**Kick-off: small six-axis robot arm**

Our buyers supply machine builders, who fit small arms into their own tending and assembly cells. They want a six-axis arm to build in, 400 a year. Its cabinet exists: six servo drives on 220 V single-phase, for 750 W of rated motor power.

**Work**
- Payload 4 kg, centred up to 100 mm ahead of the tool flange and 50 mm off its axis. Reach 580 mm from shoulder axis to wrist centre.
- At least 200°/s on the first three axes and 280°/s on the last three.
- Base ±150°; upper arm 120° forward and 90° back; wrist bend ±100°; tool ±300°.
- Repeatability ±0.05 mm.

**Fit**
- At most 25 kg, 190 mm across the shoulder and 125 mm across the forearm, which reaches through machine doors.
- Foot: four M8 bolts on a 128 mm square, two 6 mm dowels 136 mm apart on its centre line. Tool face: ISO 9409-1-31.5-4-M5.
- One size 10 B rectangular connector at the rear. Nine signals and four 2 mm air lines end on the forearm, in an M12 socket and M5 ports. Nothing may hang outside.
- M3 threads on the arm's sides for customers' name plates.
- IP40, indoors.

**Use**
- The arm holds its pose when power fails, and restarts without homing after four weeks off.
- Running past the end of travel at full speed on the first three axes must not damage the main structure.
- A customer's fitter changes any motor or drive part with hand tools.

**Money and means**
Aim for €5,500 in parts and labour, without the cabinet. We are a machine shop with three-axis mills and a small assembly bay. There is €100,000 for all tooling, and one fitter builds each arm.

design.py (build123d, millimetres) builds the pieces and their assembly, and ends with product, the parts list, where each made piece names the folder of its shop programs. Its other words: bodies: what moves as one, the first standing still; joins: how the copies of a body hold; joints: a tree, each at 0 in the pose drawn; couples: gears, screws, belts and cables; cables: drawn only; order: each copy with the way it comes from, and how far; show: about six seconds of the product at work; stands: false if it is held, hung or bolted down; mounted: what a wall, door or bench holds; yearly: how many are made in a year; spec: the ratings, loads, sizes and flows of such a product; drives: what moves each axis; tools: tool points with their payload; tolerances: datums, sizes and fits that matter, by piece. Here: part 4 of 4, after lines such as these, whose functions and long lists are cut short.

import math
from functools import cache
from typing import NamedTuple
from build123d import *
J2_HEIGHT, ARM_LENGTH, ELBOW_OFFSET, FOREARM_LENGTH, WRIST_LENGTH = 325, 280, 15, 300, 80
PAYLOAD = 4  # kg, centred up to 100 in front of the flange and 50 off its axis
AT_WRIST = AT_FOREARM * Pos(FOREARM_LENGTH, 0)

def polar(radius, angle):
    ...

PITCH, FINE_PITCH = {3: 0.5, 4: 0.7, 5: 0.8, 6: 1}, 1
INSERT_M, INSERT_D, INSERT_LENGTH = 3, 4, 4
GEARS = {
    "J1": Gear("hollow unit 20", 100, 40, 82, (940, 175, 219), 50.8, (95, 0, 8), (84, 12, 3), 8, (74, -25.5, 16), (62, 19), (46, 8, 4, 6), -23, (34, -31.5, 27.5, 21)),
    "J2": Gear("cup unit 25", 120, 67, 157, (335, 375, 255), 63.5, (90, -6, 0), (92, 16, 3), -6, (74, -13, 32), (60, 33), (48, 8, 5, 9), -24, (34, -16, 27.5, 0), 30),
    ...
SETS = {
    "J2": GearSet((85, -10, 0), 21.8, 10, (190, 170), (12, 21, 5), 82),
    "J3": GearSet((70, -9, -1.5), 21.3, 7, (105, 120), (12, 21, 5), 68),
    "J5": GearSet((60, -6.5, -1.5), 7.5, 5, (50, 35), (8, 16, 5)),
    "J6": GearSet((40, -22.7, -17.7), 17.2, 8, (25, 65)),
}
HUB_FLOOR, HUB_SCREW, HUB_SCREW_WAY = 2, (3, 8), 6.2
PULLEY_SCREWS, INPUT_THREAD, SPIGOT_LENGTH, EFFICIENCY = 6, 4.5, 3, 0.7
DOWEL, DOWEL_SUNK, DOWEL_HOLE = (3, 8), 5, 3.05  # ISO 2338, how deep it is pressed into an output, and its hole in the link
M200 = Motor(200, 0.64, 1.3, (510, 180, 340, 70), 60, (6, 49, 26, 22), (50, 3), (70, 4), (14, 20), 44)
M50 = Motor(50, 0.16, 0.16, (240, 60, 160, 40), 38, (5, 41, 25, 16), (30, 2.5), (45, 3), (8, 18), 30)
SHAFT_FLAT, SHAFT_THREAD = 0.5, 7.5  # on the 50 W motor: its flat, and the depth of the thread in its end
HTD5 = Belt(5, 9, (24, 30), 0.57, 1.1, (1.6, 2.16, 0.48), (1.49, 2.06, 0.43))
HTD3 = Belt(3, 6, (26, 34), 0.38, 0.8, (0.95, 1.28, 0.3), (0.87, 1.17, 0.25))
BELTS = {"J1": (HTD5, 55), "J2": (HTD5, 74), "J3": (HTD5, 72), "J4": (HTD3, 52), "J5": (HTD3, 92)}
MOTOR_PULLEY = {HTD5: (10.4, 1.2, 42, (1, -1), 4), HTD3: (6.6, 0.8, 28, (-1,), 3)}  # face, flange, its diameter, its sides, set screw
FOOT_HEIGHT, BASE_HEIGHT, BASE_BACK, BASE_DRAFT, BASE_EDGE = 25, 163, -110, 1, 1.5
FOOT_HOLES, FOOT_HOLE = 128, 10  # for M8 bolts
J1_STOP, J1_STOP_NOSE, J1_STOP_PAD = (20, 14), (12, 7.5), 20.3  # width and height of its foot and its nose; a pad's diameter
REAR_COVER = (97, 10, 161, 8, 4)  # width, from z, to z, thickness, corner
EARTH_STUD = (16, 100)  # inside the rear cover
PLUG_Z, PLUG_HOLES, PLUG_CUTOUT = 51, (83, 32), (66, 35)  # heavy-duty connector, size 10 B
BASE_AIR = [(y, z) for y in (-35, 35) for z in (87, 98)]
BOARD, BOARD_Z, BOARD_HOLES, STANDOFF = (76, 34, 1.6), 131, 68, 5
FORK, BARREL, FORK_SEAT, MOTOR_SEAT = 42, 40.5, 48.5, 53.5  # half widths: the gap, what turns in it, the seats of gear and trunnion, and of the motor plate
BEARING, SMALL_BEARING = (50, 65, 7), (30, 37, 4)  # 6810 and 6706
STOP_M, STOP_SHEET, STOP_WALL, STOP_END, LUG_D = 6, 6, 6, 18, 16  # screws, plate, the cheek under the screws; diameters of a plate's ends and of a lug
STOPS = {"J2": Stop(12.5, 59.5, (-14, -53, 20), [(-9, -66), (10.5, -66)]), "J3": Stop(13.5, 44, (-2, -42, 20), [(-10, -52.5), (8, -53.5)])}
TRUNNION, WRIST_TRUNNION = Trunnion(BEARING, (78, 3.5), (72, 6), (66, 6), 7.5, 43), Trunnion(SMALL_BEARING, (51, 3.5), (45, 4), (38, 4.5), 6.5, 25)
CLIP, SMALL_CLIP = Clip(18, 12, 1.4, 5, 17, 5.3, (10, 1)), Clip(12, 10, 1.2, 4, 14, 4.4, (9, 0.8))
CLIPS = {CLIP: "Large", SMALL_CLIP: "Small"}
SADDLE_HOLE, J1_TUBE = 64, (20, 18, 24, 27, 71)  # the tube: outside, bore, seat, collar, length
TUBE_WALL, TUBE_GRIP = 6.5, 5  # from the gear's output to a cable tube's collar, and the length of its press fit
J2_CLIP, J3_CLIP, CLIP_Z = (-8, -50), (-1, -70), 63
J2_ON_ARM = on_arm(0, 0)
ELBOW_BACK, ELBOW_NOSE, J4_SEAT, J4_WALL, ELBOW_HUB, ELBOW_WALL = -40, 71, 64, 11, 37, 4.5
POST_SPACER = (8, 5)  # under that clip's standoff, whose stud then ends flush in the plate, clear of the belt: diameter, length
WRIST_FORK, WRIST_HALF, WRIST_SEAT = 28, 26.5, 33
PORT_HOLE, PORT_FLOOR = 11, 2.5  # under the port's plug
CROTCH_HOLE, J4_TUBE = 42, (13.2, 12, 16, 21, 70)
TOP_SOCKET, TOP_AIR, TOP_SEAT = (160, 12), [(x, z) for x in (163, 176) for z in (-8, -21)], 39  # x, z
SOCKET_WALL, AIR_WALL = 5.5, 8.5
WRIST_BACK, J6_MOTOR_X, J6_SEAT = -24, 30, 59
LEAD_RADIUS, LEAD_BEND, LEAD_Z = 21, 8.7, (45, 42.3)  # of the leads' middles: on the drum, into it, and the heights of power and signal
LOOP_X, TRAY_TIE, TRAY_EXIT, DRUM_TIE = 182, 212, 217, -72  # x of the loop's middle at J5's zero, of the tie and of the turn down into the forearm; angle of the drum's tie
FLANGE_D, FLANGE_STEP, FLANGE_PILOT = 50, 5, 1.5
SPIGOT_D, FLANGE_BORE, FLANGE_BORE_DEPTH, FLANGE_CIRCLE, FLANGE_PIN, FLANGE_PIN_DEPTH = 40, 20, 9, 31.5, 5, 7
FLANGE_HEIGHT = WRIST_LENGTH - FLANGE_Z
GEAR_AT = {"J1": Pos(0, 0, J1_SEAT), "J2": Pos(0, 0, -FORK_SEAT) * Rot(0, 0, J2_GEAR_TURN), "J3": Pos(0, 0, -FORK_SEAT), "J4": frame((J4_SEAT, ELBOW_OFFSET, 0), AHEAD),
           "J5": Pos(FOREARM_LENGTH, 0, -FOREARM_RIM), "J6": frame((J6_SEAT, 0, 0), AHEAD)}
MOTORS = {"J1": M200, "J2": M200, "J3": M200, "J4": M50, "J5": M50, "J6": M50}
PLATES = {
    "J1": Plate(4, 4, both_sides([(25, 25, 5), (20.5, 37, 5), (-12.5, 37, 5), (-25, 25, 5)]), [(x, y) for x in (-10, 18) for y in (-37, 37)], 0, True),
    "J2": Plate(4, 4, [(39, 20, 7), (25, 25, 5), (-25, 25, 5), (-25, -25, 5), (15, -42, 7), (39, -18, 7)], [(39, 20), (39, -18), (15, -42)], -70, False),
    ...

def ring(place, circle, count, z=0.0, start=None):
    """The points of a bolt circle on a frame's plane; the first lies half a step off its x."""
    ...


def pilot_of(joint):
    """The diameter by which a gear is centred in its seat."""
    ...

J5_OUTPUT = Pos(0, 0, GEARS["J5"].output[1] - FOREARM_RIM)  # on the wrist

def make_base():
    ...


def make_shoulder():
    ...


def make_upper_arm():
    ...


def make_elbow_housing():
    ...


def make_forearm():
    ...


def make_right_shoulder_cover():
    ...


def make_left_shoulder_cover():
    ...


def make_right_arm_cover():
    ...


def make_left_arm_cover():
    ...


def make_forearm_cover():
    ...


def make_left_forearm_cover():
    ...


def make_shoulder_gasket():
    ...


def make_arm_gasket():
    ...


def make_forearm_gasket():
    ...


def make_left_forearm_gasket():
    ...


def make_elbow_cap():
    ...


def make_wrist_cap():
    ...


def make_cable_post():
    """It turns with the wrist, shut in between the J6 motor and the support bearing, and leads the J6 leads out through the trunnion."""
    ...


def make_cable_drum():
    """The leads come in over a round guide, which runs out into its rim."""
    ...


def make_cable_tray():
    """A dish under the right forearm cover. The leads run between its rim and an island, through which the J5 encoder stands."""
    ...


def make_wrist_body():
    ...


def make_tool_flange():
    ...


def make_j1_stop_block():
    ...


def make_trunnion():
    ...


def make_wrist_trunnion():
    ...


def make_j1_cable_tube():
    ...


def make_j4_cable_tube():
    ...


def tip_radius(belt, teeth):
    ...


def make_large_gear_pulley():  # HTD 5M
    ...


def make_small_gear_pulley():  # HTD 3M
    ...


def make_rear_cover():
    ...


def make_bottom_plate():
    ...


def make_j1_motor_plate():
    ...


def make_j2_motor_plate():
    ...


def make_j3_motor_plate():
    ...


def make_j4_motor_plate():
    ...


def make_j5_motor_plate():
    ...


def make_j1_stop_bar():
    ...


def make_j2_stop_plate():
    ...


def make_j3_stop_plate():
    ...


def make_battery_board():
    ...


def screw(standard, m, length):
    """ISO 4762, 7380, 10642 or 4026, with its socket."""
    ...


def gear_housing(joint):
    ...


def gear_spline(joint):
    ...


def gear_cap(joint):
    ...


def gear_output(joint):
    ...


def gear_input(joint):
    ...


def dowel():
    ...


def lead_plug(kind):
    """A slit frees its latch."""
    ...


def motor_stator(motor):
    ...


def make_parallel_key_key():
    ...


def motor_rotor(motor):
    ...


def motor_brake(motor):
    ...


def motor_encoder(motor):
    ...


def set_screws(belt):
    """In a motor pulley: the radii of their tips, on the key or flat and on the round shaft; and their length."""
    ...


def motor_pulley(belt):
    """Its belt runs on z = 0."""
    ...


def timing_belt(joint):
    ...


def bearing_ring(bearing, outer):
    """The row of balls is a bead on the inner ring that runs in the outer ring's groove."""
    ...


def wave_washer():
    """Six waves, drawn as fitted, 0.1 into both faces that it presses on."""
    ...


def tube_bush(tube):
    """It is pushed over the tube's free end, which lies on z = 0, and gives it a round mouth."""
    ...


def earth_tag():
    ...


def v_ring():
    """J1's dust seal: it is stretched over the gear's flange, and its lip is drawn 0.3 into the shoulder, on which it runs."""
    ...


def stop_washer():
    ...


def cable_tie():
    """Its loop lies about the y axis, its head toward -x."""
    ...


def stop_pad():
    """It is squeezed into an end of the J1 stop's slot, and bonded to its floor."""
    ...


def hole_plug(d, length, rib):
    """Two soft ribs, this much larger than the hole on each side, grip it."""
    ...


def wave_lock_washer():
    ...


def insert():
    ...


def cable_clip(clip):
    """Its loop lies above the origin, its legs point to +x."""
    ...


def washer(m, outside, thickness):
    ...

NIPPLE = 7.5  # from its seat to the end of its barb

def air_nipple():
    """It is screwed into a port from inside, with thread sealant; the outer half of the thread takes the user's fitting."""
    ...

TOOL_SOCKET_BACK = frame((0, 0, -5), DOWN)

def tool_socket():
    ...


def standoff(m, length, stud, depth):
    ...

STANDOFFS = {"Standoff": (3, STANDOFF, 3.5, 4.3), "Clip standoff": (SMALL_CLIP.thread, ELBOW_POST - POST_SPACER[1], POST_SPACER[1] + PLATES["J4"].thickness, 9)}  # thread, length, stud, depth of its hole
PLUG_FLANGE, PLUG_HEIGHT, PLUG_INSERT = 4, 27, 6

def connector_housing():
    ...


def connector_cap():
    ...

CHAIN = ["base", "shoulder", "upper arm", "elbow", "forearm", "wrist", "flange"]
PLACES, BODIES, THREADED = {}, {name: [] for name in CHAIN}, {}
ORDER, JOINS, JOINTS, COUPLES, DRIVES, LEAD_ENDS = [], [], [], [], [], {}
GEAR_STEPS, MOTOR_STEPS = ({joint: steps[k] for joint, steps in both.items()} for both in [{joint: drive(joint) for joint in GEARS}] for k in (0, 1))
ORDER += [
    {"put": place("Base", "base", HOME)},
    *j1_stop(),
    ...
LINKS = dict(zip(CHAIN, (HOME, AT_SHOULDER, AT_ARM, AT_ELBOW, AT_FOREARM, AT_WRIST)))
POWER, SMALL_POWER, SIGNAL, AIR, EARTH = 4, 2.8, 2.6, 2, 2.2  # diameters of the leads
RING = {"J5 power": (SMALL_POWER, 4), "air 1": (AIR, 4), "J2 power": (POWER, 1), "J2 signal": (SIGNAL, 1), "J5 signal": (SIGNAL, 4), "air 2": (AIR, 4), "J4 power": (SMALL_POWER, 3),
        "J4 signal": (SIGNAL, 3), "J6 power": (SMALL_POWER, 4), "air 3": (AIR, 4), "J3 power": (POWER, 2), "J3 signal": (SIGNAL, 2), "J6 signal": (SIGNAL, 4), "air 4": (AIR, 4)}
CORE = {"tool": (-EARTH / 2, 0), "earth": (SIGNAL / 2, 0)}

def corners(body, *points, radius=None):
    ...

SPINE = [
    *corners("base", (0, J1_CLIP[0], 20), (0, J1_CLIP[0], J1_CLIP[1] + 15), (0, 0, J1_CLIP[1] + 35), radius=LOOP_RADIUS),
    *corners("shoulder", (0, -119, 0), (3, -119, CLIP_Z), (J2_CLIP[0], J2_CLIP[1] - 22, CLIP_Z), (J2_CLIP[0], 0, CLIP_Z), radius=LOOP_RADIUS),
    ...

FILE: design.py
def in_bundle(lead, link):
    """Where a lead lies off the bundle's middle, among the leads that reach this link."""
    if lead in CORE:
        return CORE[lead]
    sizes = {name: d for name, (d, last) in RING.items() if last >= min(link, RING[lead][1])}
    before, girth = sum(list(sizes.values())[:list(sizes).index(lead)]), sum(sizes.values())
    return polar(max(girth / 6.1, (SIGNAL + EARTH + SMALL_POWER) / 2), 360 * (before + sizes[lead] / 2) / girth)


def strand(lead):
    """The corners of a lead along the whole bundle."""
    u, v, laid = Vector(0, 1, 0), Vector(1, 0, 0), []
    for k, (body, point, radius) in enumerate(SPINE):
        before, after = (point - SPINE[k - 1][1]).normalized(), (SPINE[(k + 1) % len(SPINE)][1] - point).normalized()
        a, b = in_bundle(lead, CHAIN.index(body))
        off = u * a + v * b
        if k in (0, len(SPINE) - 1):
            laid.append((body, point + off, None))
            continue
        turn, axis = before.get_angle(after), Axis((0, 0, 0), before.cross(after))
        inward = off.dot(axis.direction.cross(before))
        laid.append((body, point + off - before * inward * math.tan(math.radians(turn / 2)), radius - inward))
        u, v = u.rotate(axis, turn), v.rotate(axis, turn)
    return laid


def cable(d, finish, path):
    """Rounds the corners of a path, and gives the cable with a point at both ends and the middle of each bend."""
    def mark(body, point, heading):
        return [body, [round(c, 2) for c in point], [round(c, 3) for c in heading.normalized()]]

    through = [mark(*path[0][:2], path[1][1] - path[0][1])]
    for (_, a, _), (body, b, radius), (_, c, _) in zip(path, path[1:], path[2:]):
        before, after, radius = (b - a).normalized(), (c - b).normalized(), radius or 3.1 * d
        half = math.radians(before.get_angle(after)) / 2
        reach, middle = radius * math.tan(half), b + (after - before).normalized() * radius * (1 / math.cos(half) - 1)
        ends = [mark(body, b - before * reach, before), mark(body, middle, before + after), mark(body, b + after * reach, after)]
        ends = ends if half > 0.35 else ends[::2] if half > 0.04 else ends[1:2]
        through += ends[math.dist(ends[0][1], through[-1][1]) < 0.5:]  # bends that follow on each other share a point
    return {"d": d, "finish": finish, "through": [*through, mark(*path[-1][:2], path[-1][1] - path[-2][1])]}


def end_of(lead, *offs):
    """The corners that lie this far in front of a lead's plug or tag, and its end there."""
    body, at = LEAD_ENDS[lead]
    return [(body, (at * Pos(0, 0, off)).position, None) for off in (*offs, 0)]


PLUG_BACK, AIR_BACK = BASE_BACK - REAR_COVER[3] - PLUG_INSERT, BASE_BACK + NIPPLE
# In the connector and past the J1 motor, power lies on one side and signals on the other, row above row.
ROWS = {**{f"{joint} {kind}": (side, PLUG_Z - 14 + 4.4 * k) for k, joint in enumerate(GEARS) for kind, side in (("power", -1), ("signal", 1))}, "earth": (-1, PLUG_Z + 12), "tool": (1, PLUG_Z + 12)}


def from_plug(lead):
    side, z = ROWS[lead]
    return corners("base", (PLUG_BACK, side * 22, z), (-116, side * 22, z), (-90, side * 39, z))


def bundled(lead, leaves=None, start=None):
    """From the rear, past the J1 motor, to the foot of the bundle, and on with it to the clip of the link in which it leaves."""
    start, laid = start or from_plug(lead), strand(lead)
    last, foot = start[-1][1], laid[0][1]
    end = max(k for k, (body, _, _) in enumerate(SPINE) if body == leaves) if leaves else len(SPINE)
    return [*start, *corners("base", (-30, last.Y, last.Z - 20), (foot.X, foot.Y, last.Z - 20)), *laid[1:end - 1], (*laid[end - 1][:2], None)]


def motor_lead(joint, kind):
    """A motor's power or signal lead. The signal lead lies a little beside the other."""
    lead, k = f"{joint} {kind}", kind == "signal"
    d, (link, plug) = SIGNAL if k else POWER if MOTORS[joint] is M200 else SMALL_POWER, LEAD_ENDS[lead]
    end = (LINKS[link].inverse() * plug).position
    if joint == "J1":
        start, drop = from_plug(lead), 3.15 * d
        path = [*start, *corners(link, (start[-1][1].X, start[-1][1].Y, end.Z - drop)), *end_of(lead, drop)]
    elif joint == "J2":
        path = [*bundled(lead, link), *corners(link, (J2_CLIP[0] - 3, -26, 67 - 2 * k), (-38 + 4 * k, -26, 68), (-38 + 4 * k, -75, 68), (end.X, end.Y, 66)), *end_of(lead)]
    elif joint == "J3":
        path = [*bundled(lead, link), *corners(link, (J3_CLIP[0] - 2, -46, 67 - 2 * k), (-31 + 4 * k, -46, 67), (end.X, end.Y, 65)), *end_of(lead)]
    elif joint == "J4":
        path = [*bundled(lead, link), *corners(link, (-30, 14 + 3 * k, -9)), *end_of(lead, 15 + 3 * k)]
    elif joint == "J5":
        path = [*bundled(lead), *end_of(lead, 10)]
    else:  # up into the tray, round the rolling loop, half round the drum, and over its guide into the post
        r, z = LEAD_RADIUS, LEAD_Z[k]
        turn = LEAD_BEND + z - LEAD_Z[1]
        path = [*bundled(lead), *corners("forearm", (172, -r, z - 2 * turn)), *corners("forearm", *((TRAY_EXIT + turn, -r, height) for height in (z - 2 * turn, z)), radius=turn),
                *corners("forearm", (LOOP_X - r, -r, z), (LOOP_X - r, r, z), (FOREARM_LENGTH + r, r, z), radius=r), *corners("wrist", (r, -r, z), radius=r),
                *corners("wrist", (-LEAD_BEND, -r, z), (-LEAD_BEND, -7.6 - 2.6 * k, z), radius=LEAD_BEND), *corners("wrist", (end.X, 0, z)), *end_of(lead)]
    return cable(d, "green rubber" if k else "orange rubber", path)


# Supply: the cabinet is left out, and every lead ends in the rear connector.
# - Motor power, 220 V three-phase from six drives in the cabinet, fused there: 1.4 A rated on J1 to J3 (0.3 mm2), 1.1 A on J4 to J6 (0.14 mm2).
#   Each drive's current limit is its gear's repeated peak torque: J1 2.0 A, J2 3.2 A, J3 2.3 A, J4 2.1 A, J5 2.7 A, J6 1.6 A.
# - Brakes, 24 V from the cabinet's safe brake outputs, in the power leads: 0.3 A each on J1 to J3, 0.25 A on J4 to J6.
# - Encoders, 5 V 0.15 A and one RS-485 pair each, in screened leads of their own to the same drives; 3.6 V 0.2 mA from the battery board, joined to them in the connector.
# - Nine signal lines (24 V 0.5 A) reach the tool socket, four air tubes (5 bar) the ports beside it.
# - The connector takes 18 power contacts and 32 signal contacts: 7 for the brakes, 12 for data, 4 for the encoders' supply, 9 for the tool. In use, the cabinet's plug replaces its cap.
# - Earth: 1.5 mm2 wires join the connector's earth contact to studs in the rear cover, whose seat on the base is bare, in the elbow and in the forearm.
#   The earth cores of J2 and J3 bond shoulder and upper arm, with 0.05 ohm at most; that of J6 joins the forearm's stud and bonds the wrist, with 0.04 ohm.
# - Stop button, gate and enabling switch are wired to the cabinet on two channels. The drives ramp down, then their torque is cut and the brakes close.
#   If power fails at full speed, the brakes put about 125, 190, 90, 17, 17 and 8 N m on gears that bear 147, 304, 127, 47, 55 and 17 for a moment.
YELLOW_GREEN = "#9ab520 rubber"
CABLES = [
    *(motor_lead(joint, kind) for joint in GEARS for kind in ("power", "signal")),
    cable(SIGNAL, "grey rubber", [*bundled("tool"), *end_of("tool", 18)]),
    *(cable(AIR, "blue plastic", [*bundled(f"air {k + 1}", start=corners("base", (AIR_BACK, -y, z), (-90, -y, z), (-62, -y * 1.2, z / 3 + 34))),
                                  *corners("forearm", (x, 8, side), (x, TOP_SEAT - AIR_WALL - NIPPLE, side))])
      for k, ((y, z), (x, side)) in enumerate(zip(BASE_AIR, TOP_AIR))),
    cable(2.5, "red rubber", corners("base", (-101.8, 4, BOARD_Z - 11), (-101.8, 4, 56), (PLUG_BACK, 4, 56))),
    cable(EARTH, YELLOW_GREEN, [*corners("base", *((x, -EARTH_STUD[0], 56) for x in (PLUG_BACK, BASE_BACK + 1.8))), *end_of("base earth")]),
    cable(EARTH, YELLOW_GREEN, [*bundled("earth", "elbow"), *corners("elbow", (ELBOW_BACK - 8, -4, -13)), *end_of("elbow earth", 12)]),
    cable(EARTH, YELLOW_GREEN, [*end_of("elbow earth", 14)[::-1], *corners("elbow", (ELBOW_BACK - 8, -3, -10), (ELBOW_BACK - 4, 11, -6)), *strand("earth")[-4:], *end_of("forearm earth", 4)]),
]


# ================================================================ the list of pieces
WHITE = "#e9e8e0 paint"
CONNECTOR = "heavy-duty connector, size 10 B bulkhead housing with levers and cap, modular insert with 20 contacts 500 V 16 A and 36 contacts 32 V 4 A"


def thread(male, m, start, end, pitch=None):
    return {"male": male, "d": m, "pitch": pitch or PITCH[m], "from": list(start), "to": list(end)}


def tapped(m, points, depth):
    return [thread(False, m, p, p + Vector(0, 0, depth)) for p in points]


def bought(name, material, finish, grams, *threads, **more):
    return {"bought": name, "material": material, "finish": finish, "grams": grams, **({"threads": list(threads)} if threads else {}), **more}


MADE = {
    **dict.fromkeys(("Base", "Shoulder", "Upper arm", "Elbow housing", "Forearm"), ("aluminium A356", WHITE)),
    **dict.fromkeys(("Right shoulder cover", "Left shoulder cover", "Right arm cover", "Left arm cover", "Forearm cover", "Left forearm cover"), ("ABS", WHITE)),
    **dict.fromkeys(("Elbow cap", "Wrist cap"), ("PA12", WHITE)),
    **dict.fromkeys(("Cable post", "Cable drum", "Cable tray"), ("PA12", "white plastic")),
    **dict.fromkeys(("Shoulder gasket", "Arm gasket", "Forearm gasket", "Left forearm gasket"), ("silicone", "#e0dfd8 rubber")),
    **dict.fromkeys(("Wrist body", "Rear cover"), ("aluminium 6061-T6", WHITE)),
    **dict.fromkeys(("J1 cable tube", "J4 cable tube", "Large gear pulley", "Small gear pulley"), ("aluminium 6061-T6", "aluminium")),
    **dict.fromkeys(("Trunnion", "Wrist trunnion", "Tool flange", "J1 stop block"), ("steel C45", "blackened steel")),
    **dict.fromkeys(("Bottom plate", "J1 stop bar", *(f"{joint} motor plate" for joint in PLATES)), ("mild steel S235", "zinc steel")),
    **{f"{joint} stop plate": ("mild steel S235", WHITE) for joint in STOPS},
    "Battery board": ("FR4", "green plastic"),
}
PIECES = {name: {"folder": name.lower().replace(" ", "_"), "material": material, "finish": finish} for name, (material, finish) in MADE.items()}
PIECES["Tool flange"]["inside"] = "bright steel"
for joint, gear in GEARS.items():
    sold = f"strain wave reducer, {gear.name}, {gear.ratio} to 1, {gear.rated} N m, with crossed roller bearing"
    circle, count, m, depth = gear.output_bolts
    motor_holes = tapped(3, ring(Location(), M50.bolts[0], 4, J6_MOTOR_X - J6_SEAT), 6) if joint == "J6" else []
    pulley_holes = tapped(3, ring(Location(), gear.input[2], PULLEY_SCREWS, gear.input[1]), INPUT_THREAD) if joint in BELTS else []
    PIECES[f"{joint} gear housing"] = bought(sold, "alloy steel", "blackened steel" if joint == "J6" else "grey steel", gear.grams[0])
    if joint in SETS:
        PIECES[f"{joint} gear circular spline"] = bought(sold, "alloy steel", "bright steel", SETS[joint].grams[0])
        PIECES[f"{joint} gear cap"] = bought(sold, "alloy steel", "grey steel", SETS[joint].grams[1], *motor_holes)
    if joint in SETS and joint in BELTS:
        for race, grams in zip(("inner", "outer"), (1.5, 2.5) if joint == "J5" else (2.5, 3.5)):
            PIECES[f"{joint} gear input bearing {race} ring"] = bought(sold, "bearing steel", "bright steel", grams)
    PIECES[f"{joint} gear output"] = bought(sold, "bearing steel", "bright steel", gear.grams[1], *tapped(m, ring(Location(), circle, count, gear.output[1]), -depth))
    PIECES[f"{joint} gear wave generator"] = bought(sold, "alloy steel", "bright steel", gear.grams[2], *pulley_holes)
for motor in (M200, M50):
    sold = f"AC servo motor {motor.side} mm, 220 V {motor.watts} W, {motor.torque} N m, 3000 rpm (6500 max), with 24 V brake {motor.brake} N m, thermal protector and 17 bit absolute encoder"
    for part, material, finish, grams in zip(("stator", "rotor", "brake", "encoder"), ("steel", "steel", "steel", "PBT-GF30"), ("black paint", "bright steel", "grey steel", "#a02018 plastic"), motor.grams):
        end_hole = tapped(HUB_SCREW[0], [Vector(0, 0, motor.shaft[1])], -SHAFT_THREAD) if (motor, part) == (M50, "rotor") else []
        PIECES[f"{motor.watts} W motor {part}"] = bought(sold, material, finish, grams, *end_hole)
for size, belt, grams, grip in (("Large", HTD5, 30, "keyway"), ("Small", HTD3, 8, "one flange")):
    (key, radius, _), root = set_screws(belt), tip_radius(belt, belt.teeth[0]) - belt.groove[1]
    PIECES[f"{size} motor pulley"] = bought(f"timing pulley HTD {belt.pitch}M, {belt.teeth[0]} teeth, {belt.width} mm belt, bore {2 * radius:g}, {grip}", "aluminium 6061", "aluminium", grams,
                                            *(thread(False, MOTOR_PULLEY[belt][4], (*polar(start, angle), 0), (*polar(root, angle), 0)) for start, angle in ((max(key + 0.3, radius), 0), (radius, 90))))
for joint, (belt, teeth) in BELTS.items():
    PIECES[f"{joint} belt"] = bought(f"timing belt HTD {belt.pitch}M, {belt.pitch} mm pitch, {belt.width} wide, endless, {teeth * belt.pitch} long", "rubber", "black rubber",
                                     round(teeth * belt.pitch ** 2 * belt.width / 1350, 1), flexible=True)

# Cap screws in the drives are class 12.9. Thread lock would crack the ABS covers, so their screws have a nylon patch.
PIECES |= {name: {"bought": f"ISO{standard} M{m}x{length}", **({"finish": "stainless steel"} if "cover" in name else {"finish": "zinc steel"} if name.startswith("J6") else {})} for name, (standard, m, length) in THREADED.items()}
PIECES |= {
    "Trunnion bearing inner ring": bought("thin section bearing 50 x 65 x 7, radial, 6.1 kN, sealed (6810)", "bearing steel", "bright steel", 20),
    "Trunnion bearing outer ring": bought("thin section bearing 50 x 65 x 7, radial, 6.1 kN, sealed (6810)", "bearing steel", "bright steel", 32),
    "Wrist trunnion bearing inner ring": bought("thin section bearing 30 x 37 x 4, radial, 1.1 kN, sealed (6706)", "bearing steel", "bright steel", 3.6),
    "Wrist trunnion bearing outer ring": bought("thin section bearing 30 x 37 x 4, radial, 1.1 kN, sealed (6706)", "bearing steel", "bright steel", 4.4),
    "Wave washer": bought("wave spring washer 60.6 x 64.4 x 0.5, six waves, 2.3 high when free, 90 N as fitted", "spring steel", "blackened steel", 1.5, flexible=True),
    **{f"{joint} tube bush": bought(f"nylon push-on end bush for a {tube[0]} mm cable tube", "PA6", "black plastic", grams) for joint, tube, grams in (("J1", J1_TUBE, 0.6), ("J4", J4_TUBE, 0.4))},
    "Power plug": bought("slim keyed plug with latch, 6 ways, 250 V 4 A, for crimped leads", "PBT-GF30", "black plastic", 0.7),
    "Signal plug": bought("slim keyed plug with latch, 10 ways, 50 V 1 A, for crimped leads", "PBT-GF30", "white plastic", 0.5),
    "Output dowel": {"bought": f"ISO2338 {DOWEL[0]}x{DOWEL[1]}"},
    "Motor key": bought("parallel key DIN6885 A 5 x 5 x 12, steel C45", "steel C45", "bright steel", 2.14),
    "Earth tag": bought("ring terminal M4 for 1.5 mm2 earth wire", "copper", "tin", 0.8),
    "Earth washer": {"bought": "DIN137 M4"},
    "J1 dust seal": bought("V-ring seal 93 x 112, NBR, 16.5 high when free, 14 as fitted", "rubber NBR", "black rubber", 25),
    "J1 stop pad": bought(f"urethane buffer {J1_STOP_PAD} x {J1_STOP[1] - 1}, 90 Shore A", "TPU", "#e0dfd8 rubber", 5),
    "J1 stop washer": bought(f"conical spring washer DIN 6796 M{STOP_M}, 2 high when free, 6 kN as fitted", "spring steel", "blackened steel", 1.4),
    "Saddle plug": bought(f"ribbed blanking plug for a {SADDLE_HOLE} mm hole", "TPE", "#e9e8e0 plastic", 6),
    "Fork plug": bought(f"ribbed blanking plug for a {CROTCH_HOLE} mm hole", "TPE", "#e9e8e0 plastic", 3),
    "Port plug": bought(f"ribbed blanking plug for an {PORT_HOLE} mm hole", "rubber NBR", "dark grey rubber", 0.4),
    **{name: {"bought": f"INSERT M{INSERT_M}x{INSERT_LENGTH}"} for name in ("Cover insert", "Post insert")},
    "Cable tie": bought("cable tie 2.5 x 100, nylon, 80 N", "PA6", "black plastic", 0.2, flexible=True),
    "Standoff spacer": bought(f"round spacer M{SMALL_CLIP.thread} x {POST_SPACER[1]}, outside {POST_SPACER[0]}", "brass", "nickel", 1.5),
    **{f"{size} cable clip": bought(f"nylon P-clip {clip.d} mm, {clip.width} wide, M{clip.thread}, black", "PA6", "black plastic", grams) for (clip, size), grams in zip(CLIPS.items(), (1.78, 0.95))},
    "Large clip washer": {"bought": f"ISO7089 M{CLIP.thread}"},
    "Small clip washer": {"bought": f"ISO7089 M{SMALL_CLIP.thread}"},
    "Air nipple": bought("barbed pneumatic fitting M5 for 2 x 1.2 tube, straight, 10 bar", "brass", "nickel", 1.6, thread(True, 5, (0, 0, 0), (0, 0, -4))),
    "Tool socket": bought("circular panel socket M12, 12 pins, 30 V 1.5 A", "brass", "nickel", 14, thread(True, 12, (0, 0, 0), TOOL_SOCKET_BACK.position, FINE_PITCH)),
    **{name: bought(f"hexagon standoff M{m} x {length}, male and female", "brass", "nickel", grams, thread(True, m, (0, 0, 0), (0, 0, -stud)), thread(False, m, (0, 0, length), (0, 0, length - depth)))
       for (name, (m, length, stud, depth)), grams in zip(STANDOFFS.items(), (1, 19.5))},
    "Connector housing": bought(CONNECTOR, "aluminium A380", "#8d908c paint", 260),
    "Connector cap": bought(CONNECTOR, "PA6", "#d5d4c8 plastic", 35),
}


def in_line(joint, x, y, face, bore, bore_z):
    """The tolerances of a link that turns in a fork: its support bearing's bore runs true to the face and the bore that take the gear's output."""
    radius = GEARS[joint].spigot / 2
    pilot = [x, y + radius, face + SPIGOT_LENGTH / 2]
    return {"general": "ISO 2768-mK", "datums": [[x, y + radius + 1.5, face], pilot],
            "features": [{"at": pilot, "size": "H7"}, {"at": [x, y + bore / 2, bore_z], "size": "H7", "position": 0.02}]}


def fork_in_line(joint, trunnion, half):
    """The tolerances of a fork: its trunnion's bore runs true to the gear's seat and bore."""
    (x, y, seat), radius = GEAR_AT[joint].position, pilot_of(joint) / 2
    pilot = [x, y + radius, -half - 2]
    return {"general": "ISO 2768-mK", "datums": [[x, y + radius + 2, seat], pilot],
            "features": [{"at": pilot, "size": "H7"}, {"at": [x, y + trunnion.pilot[0] / 2, half + 2], "size": "H7", "position": 0.02}]}


def copies(name, piece=None):
    piece = piece or screw(*THREADED[name])
    return [at * piece for at in PLACES[name]]


if __name__ == "__main__":
    assembly = Compound(children=[
        *copies("Base", make_base()),  # Base
        *copies("Bottom plate", make_bottom_plate()),  # Bottom plate
        *copies("Rear cover", make_rear_cover()),  # Rear cover
        *copies("Battery board", make_battery_board()),  # Battery board
        *copies("Shoulder", make_shoulder()),  # Shoulder
        *copies("Right shoulder cover", make_right_shoulder_cover()),  # Right shoulder cover
        *copies("Left shoulder cover", make_left_shoulder_cover()),  # Left shoulder cover
        *copies("Shoulder gasket", make_shoulder_gasket()),  # Shoulder gasket
        *copies("Upper arm", make_upper_arm()),  # Upper arm
        *copies("Right arm cover", make_right_arm_cover()),  # Right arm cover
        *copies("Left arm cover", make_left_arm_cover()),  # Left arm cover
        *copies("Arm gasket", make_arm_gasket()),  # Arm gasket
        *copies("Elbow housing", make_elbow_housing()),  # Elbow housing
        *copies("Elbow cap", make_elbow_cap()),  # Elbow cap
        *copies("Forearm", make_forearm()),  # Forearm
        *copies("Forearm cover", make_forearm_cover()),  # Forearm cover
        *copies("Left forearm cover", make_left_forearm_cover()),  # Left forearm cover
        *copies("Forearm gasket", make_forearm_gasket()),  # Forearm gasket
        *copies("Left forearm gasket", make_left_forearm_gasket()),  # Left forearm gasket
        *copies("Wrist body", make_wrist_body()),  # Wrist body
        *copies("Wrist cap", make_wrist_cap()),  # Wrist cap
        *copies("Cable post", make_cable_post()),  # Cable post
        *copies("Cable drum", make_cable_drum()),  # Cable drum
        *copies("Cable tray", make_cable_tray()),  # Cable tray
        *copies("J1 stop block", make_j1_stop_block()),  # J1 stop block
        *copies("J1 stop bar", make_j1_stop_bar()),  # J1 stop bar
        *copies("J2 stop plate", make_j2_stop_plate()),  # J2 stop plate
        *copies("J3 stop plate", make_j3_stop_plate()),  # J3 stop plate
        *copies("Tool flange", make_tool_flange()),  # Tool flange
        *copies("Trunnion", make_trunnion()),  # Trunnion
        *copies("Wrist trunnion", make_wrist_trunnion()),  # Wrist trunnion
        *copies("J1 cable tube", make_j1_cable_tube()),  # J1 cable tube
        *copies("J4 cable tube", make_j4_cable_tube()),  # J4 cable tube
        *copies("Large gear pulley", make_large_gear_pulley()),  # Large gear pulley
        *copies("Small gear pulley", make_small_gear_pulley()),  # Small gear pulley
        *copies("J1 motor plate", make_j1_motor_plate()),  # J1 motor plate
        *copies("J2 motor plate", make_j2_motor_plate()),  # J2 motor plate
        *copies("J3 motor plate", make_j3_motor_plate()),  # J3 motor plate
        *copies("J4 motor plate", make_j4_motor_plate()),  # J4 motor plate
        *copies("J5 motor plate", make_j5_motor_plate()),  # J5 motor plate
        *copies("J1 gear housing", gear_housing("J1")),  # J1 gear housing
        *copies("J1 gear output", gear_output("J1")),  # J1 gear output
        *copies("J1 gear wave generator", gear_input("J1")),  # J1 gear wave generator
        *copies("J2 gear housing", gear_housing("J2")),  # J2 gear housing
        *copies("J2 gear circular spline", gear_spline("J2")),  # J2 gear circular spline
        *copies("J2 gear cap", gear_cap("J2")),  # J2 gear cap
        *copies("J2 gear output", gear_output("J2")),  # J2 gear output
        *copies("J2 gear wave generator", gear_input("J2")),  # J2 gear wave generator
        *copies("J2 gear input bearing inner ring", bearing_ring(SETS["J2"].bearing, False)),  # J2 gear input bearing inner ring
        *copies("J2 gear input bearing outer ring", bearing_ring(SETS["J2"].bearing, True)),  # J2 gear input bearing outer ring
        *copies("J3 gear housing", gear_housing("J3")),  # J3 gear housing
        *copies("J3 gear circular spline", gear_spline("J3")),  # J3 gear circular spline
        *copies("J3 gear cap", gear_cap("J3")),  # J3 gear cap
        *copies("J3 gear output", gear_output("J3")),  # J3 gear output
        *copies("J3 gear wave generator", gear_input("J3")),  # J3 gear wave generator
        *copies("J3 gear input bearing inner ring", bearing_ring(SETS["J3"].bearing, False)),  # J3 gear input bearing inner ring
        *copies("J3 gear input bearing outer ring", bearing_ring(SETS["J3"].bearing, True)),  # J3 gear input bearing outer ring
        *copies("J4 gear housing", gear_housing("J4")),  # J4 gear housing
        *copies("J4 gear output", gear_output("J4")),  # J4 gear output
        *copies("J4 gear wave generator", gear_input("J4")),  # J4 gear wave generator
        *copies("J5 gear housing", gear_housing("J5")),  # J5 gear housing
        *copies("J5 gear circular spline", gear_spline("J5")),  # J5 gear circular spline
        *copies("J5 gear cap", gear_cap("J5")),  # J5 gear cap
        *copies("J5 gear output", gear_output("J5")),  # J5 gear output
        *copies("J5 gear wave generator", gear_input("J5")),  # J5 gear wave generator
        *copies("J5 gear input bearing inner ring", bearing_ring(SETS["J5"].bearing, False)),  # J5 gear input bearing inner ring
        *copies("J5 gear input bearing outer ring", bearing_ring(SETS["J5"].bearing, True)),  # J5 gear input bearing outer ring
        *copies("J6 gear housing", gear_housing("J6")),  # J6 gear housing
        *copies("J6 gear circular spline", gear_spline("J6")),  # J6 gear circular spline
        *copies("J6 gear cap", gear_cap("J6")),  # J6 gear cap
        *copies("J6 gear output", gear_output("J6")),  # J6 gear output
        *copies("J6 gear wave generator", gear_input("J6")),  # J6 gear wave generator
        *copies("200 W motor stator", motor_stator(M200)),  # 200 W motor stator
        *copies("200 W motor rotor", motor_rotor(M200)),  # 200 W motor rotor
        *copies("200 W motor brake", motor_brake(M200)),  # 200 W motor brake
        *copies("200 W motor encoder", motor_encoder(M200)),  # 200 W motor encoder
        *copies("50 W motor stator", motor_stator(M50)),  # 50 W motor stator
        *copies("50 W motor rotor", motor_rotor(M50)),  # 50 W motor rotor
        *copies("50 W motor brake", motor_brake(M50)),  # 50 W motor brake
        *copies("50 W motor encoder", motor_encoder(M50)),  # 50 W motor encoder
        *copies("Large motor pulley", motor_pulley(HTD5)),  # Large motor pulley
        *copies("Small motor pulley", motor_pulley(HTD3)),  # Small motor pulley
        *copies("J1 belt", timing_belt("J1")),  # J1 belt
        *copies("J2 belt", timing_belt("J2")),  # J2 belt
        *copies("J3 belt", timing_belt("J3")),  # J3 belt
        *copies("J4 belt", timing_belt("J4")),  # J4 belt
        *copies("J5 belt", timing_belt("J5")),  # J5 belt
        *copies("Trunnion bearing inner ring", bearing_ring(BEARING, False)),  # Trunnion bearing inner ring
        *copies("Trunnion bearing outer ring", bearing_ring(BEARING, True)),  # Trunnion bearing outer ring
        *copies("Wrist trunnion bearing inner ring", bearing_ring(SMALL_BEARING, False)),  # Wrist trunnion bearing inner ring
        *copies("Wrist trunnion bearing outer ring", bearing_ring(SMALL_BEARING, True)),  # Wrist trunnion bearing outer ring
        *copies("Wave washer", wave_washer()),  # Wave washer
        *copies("J1 tube bush", tube_bush(J1_TUBE)),  # J1 tube bush
        *copies("J4 tube bush", tube_bush(J4_TUBE)),  # J4 tube bush
        *copies("Power plug", lead_plug("Power")),  # Power plug
        *copies("Signal plug", lead_plug("Signal")),  # Signal plug
        *copies("Output dowel", dowel()),  # Output dowel
        *copies("Motor key", make_parallel_key_key()),  # Motor key
        *copies("Earth tag", earth_tag()),  # Earth tag
        *copies("Earth washer", wave_lock_washer()),  # Earth washer
        *copies("J1 dust seal", v_ring()),  # J1 dust seal
        *copies("J1 stop pad", stop_pad()),  # J1 stop pad
        *copies("J1 stop washer", stop_washer()),  # J1 stop washer
        *copies("Saddle plug", hole_plug(SADDLE_HOLE, 3.5, 0.8)),  # Saddle plug
        *copies("Fork plug", hole_plug(CROTCH_HOLE, 4.5, 0.4)),  # Fork plug
        *copies("Port plug", hole_plug(PORT_HOLE, PORT_FLOOR, 0.3)),  # Port plug
        *copies("Cover insert", insert()),  # Cover insert
        *copies("Post insert", insert()),  # Post insert
        *copies("Large cable clip", cable_clip(CLIP)),  # Large cable clip
        *copies("Small cable clip", cable_clip(SMALL_CLIP)),  # Small cable clip
        *copies("Cable tie", cable_tie()),  # Cable tie
        *copies("Large clip washer", washer(CLIP.thread, *CLIP.washer)),  # Large clip washer
        *copies("Small clip washer", washer(SMALL_CLIP.thread, *SMALL_CLIP.washer)),  # Small clip washer
        *copies("Air nipple", air_nipple()),  # Air nipple
        *copies("Tool socket", tool_socket()),  # Tool socket
        *copies("Standoff", standoff(*STANDOFFS["Standoff"])),  # Standoff
        *copies("Clip standoff", standoff(*STANDOFFS["Clip standoff"])),  # Clip standoff
        *copies("Standoff spacer", washer(SMALL_CLIP.thread, *POST_SPACER)),  # Standoff spacer
        *copies("Connector housing", connector_housing()),  # Connector housing
        *copies("Connector cap", connector_cap()),  # Connector cap
        *copies("J1 gear screw, thread lock"),  # J1 gear screw, thread lock
        *copies("J2 gear screw, thread lock"),  # J2 gear screw, thread lock
        *copies("J3 gear screw, thread lock"),  # J3 gear screw, thread lock
        *copies("J4 gear screw, thread lock"),  # J4 gear screw, thread lock
        *copies("J5 gear screw, thread lock"),  # J5 gear screw, thread lock
        *copies("J6 gear screw, thread lock"),  # J6 gear screw, thread lock
        *copies("J1 output screw, thread lock"),  # J1 output screw, thread lock
        *copies("J2 output screw, thread lock"),  # J2 output screw, thread lock
        *copies("J3 output screw, thread lock"),  # J3 output screw, thread lock
        *copies("J4 output screw, thread lock"),  # J4 output screw, thread lock
        *copies("J5 output screw, thread lock"),  # J5 output screw, thread lock
        *copies("J6 output screw, thread lock"),  # J6 output screw, thread lock
        *copies("M4 motor screw, thread lock"),  # M4 motor screw, thread lock
        *copies("M3 motor screw, thread lock"),  # M3 motor screw, thread lock
        *copies("M4 motor plate screw, thread lock"),  # M4 motor plate screw, thread lock
        *copies("M3 motor plate screw, thread lock"),  # M3 motor plate screw, thread lock
        *copies("Large pulley screw, thread lock"),  # Large pulley screw, thread lock
        *copies("Small pulley screw, thread lock"),  # Small pulley screw, thread lock
        *copies("Large pulley set screw, thread lock"),  # Large pulley set screw, thread lock
        *copies("Small pulley set screw, thread lock"),  # Small pulley set screw, thread lock
        *copies("Belt tension screw, thread lock"),  # Belt tension screw, thread lock
        *copies("Wave generator screw, thread lock"),  # Wave generator screw, thread lock
        *copies("Stop screw, thread lock"),  # Stop screw, thread lock
        *copies("J1 stop bolt, thread lock"),  # J1 stop bolt, thread lock
        *copies("Trunnion screw, thread lock"),  # Trunnion screw, thread lock
        *copies("Wrist trunnion screw, thread lock"),  # Wrist trunnion screw, thread lock
        *copies("Large clip screw"),  # Large clip screw
        *copies("Small clip screw"),  # Small clip screw
        *copies("Cap screw"),  # Cap screw
        *copies("Tray screw"),  # Tray screw
        *copies("Drum screw, locking patch"),  # Drum screw, locking patch
        *copies("Board screw"),  # Board screw
        *copies("Connector screw"),  # Connector screw
        *copies("Rear cover screw"),  # Rear cover screw
        *copies("Bottom plate screw"),  # Bottom plate screw
        *copies("M4 cover screw, locking patch"),  # M4 cover screw, locking patch
        *copies("M3 cover screw, locking patch"),  # M3 cover screw, locking patch
        *copies("Earth screw"),  # Earth screw
    ])

product = {
    "name": "Six-axis industrial robot arm, 4 kg, 580 mm",
    "yearly": 400,
    "pieces": PIECES,
    "bodies": BODIES,
    "joins": JOINS,
    "joints": JOINTS,
    "couples": COUPLES,
    "drives": DRIVES,
    "tools": [{"on": "Tool flange-1", "at": list((AT_WRIST * Pos(WRIST_LENGTH, 0, 0)).position), "payload_kg": PAYLOAD}],
    "cables": CABLES,
    "order": ORDER,
    "show": [
        {"move": {"J1": -50, "J2": 71, "J3": 12, "J5": 35}, "seconds": 1.3},
        {"move": {"J2": 86, "J3": 10, "J5": 22, "J6": 90}, "seconds": 0.6},
        {"move": {"J1": 20, "J2": 35, "J3": -25, "J4": 100, "J5": 70}, "seconds": 1.1},
        {"move": {"J1": 125, "J2": 80, "J3": -5, "J4": 0, "J5": 43, "J6": -280}, "seconds": 1.4},
        {"move": {"J1": 0, "J2": 0, "J3": 0, "J4": 0, "J5": 0, "J6": 0}, "seconds": 1.6},
    ],
    "tolerances": {
        **{name: in_line(joint, *axis, GEARS[joint].output[1] - FORK_SEAT, BEARING[1], BARREL - BEARING[2] / 2) for name, joint, axis in (("Upper arm", "J2", J2_ON_ARM), ("Elbow housing", "J3", (0, 0)))},
        "Wrist body": in_line("J5", 0, 0, J5_OUTPUT.position.Z, SMALL_BEARING[1], WRIST_HALF - SMALL_BEARING[2] / 2),
        "Shoulder": fork_in_line("J2", TRUNNION, FORK),
        "Forearm": fork_in_line("J5", WRIST_TRUNNION, WRIST_FORK),
        "Tool flange": {"general": "ISO 2768-mK", "datums": [[GEARS["J6"].output[0] / 2 - 1, 0, 0], [GEARS["J6"].output[0] / 2, 0, -FLANGE_PILOT / 2]],
                        "features": [{"at": [FLANGE_BORE / 2, 0, FLANGE_HEIGHT - 3], "size": "H7"}, {"at": [SPIGOT_D / 2, 0, FLANGE_HEIGHT - 3], "size": "h8"}]},
        **{name: {"general": "ISO 2768-mK", "datums": [[t.bolts[0] / 2, 0, 0], [t.pilot[0] / 2, 0, -t.pilot[1] / 2]],
                  "features": [{"at": [t.bearing[0] / 2, 0, -t.shoulder - t.bearing[2] / 2], "size": "js6", "ra": 0.8}]} for name, t in (("Trunnion", TRUNNION), ("Wrist trunnion", WRIST_TRUNNION))},
        **{name: {"general": "ISO 2768-mK", "features": [{"at": [tube[2] / 2, 0, -TUBE_GRIP / 2], "size": "js7"}]} for name, tube in (("J1 cable tube", J1_TUBE), ("J4 cable tube", J4_TUBE))},
    },
    "stands": False,
    "mounted": ["Base-1"],
    "spec": {"grams": 22000, "volts": 220, "watts": 750, "ip": 40, "mates": [["Tool flange-1", f"PCD {FLANGE_CIRCLE}"], ["Base-1", f"holes {FOOT_HOLES}"]]},
}
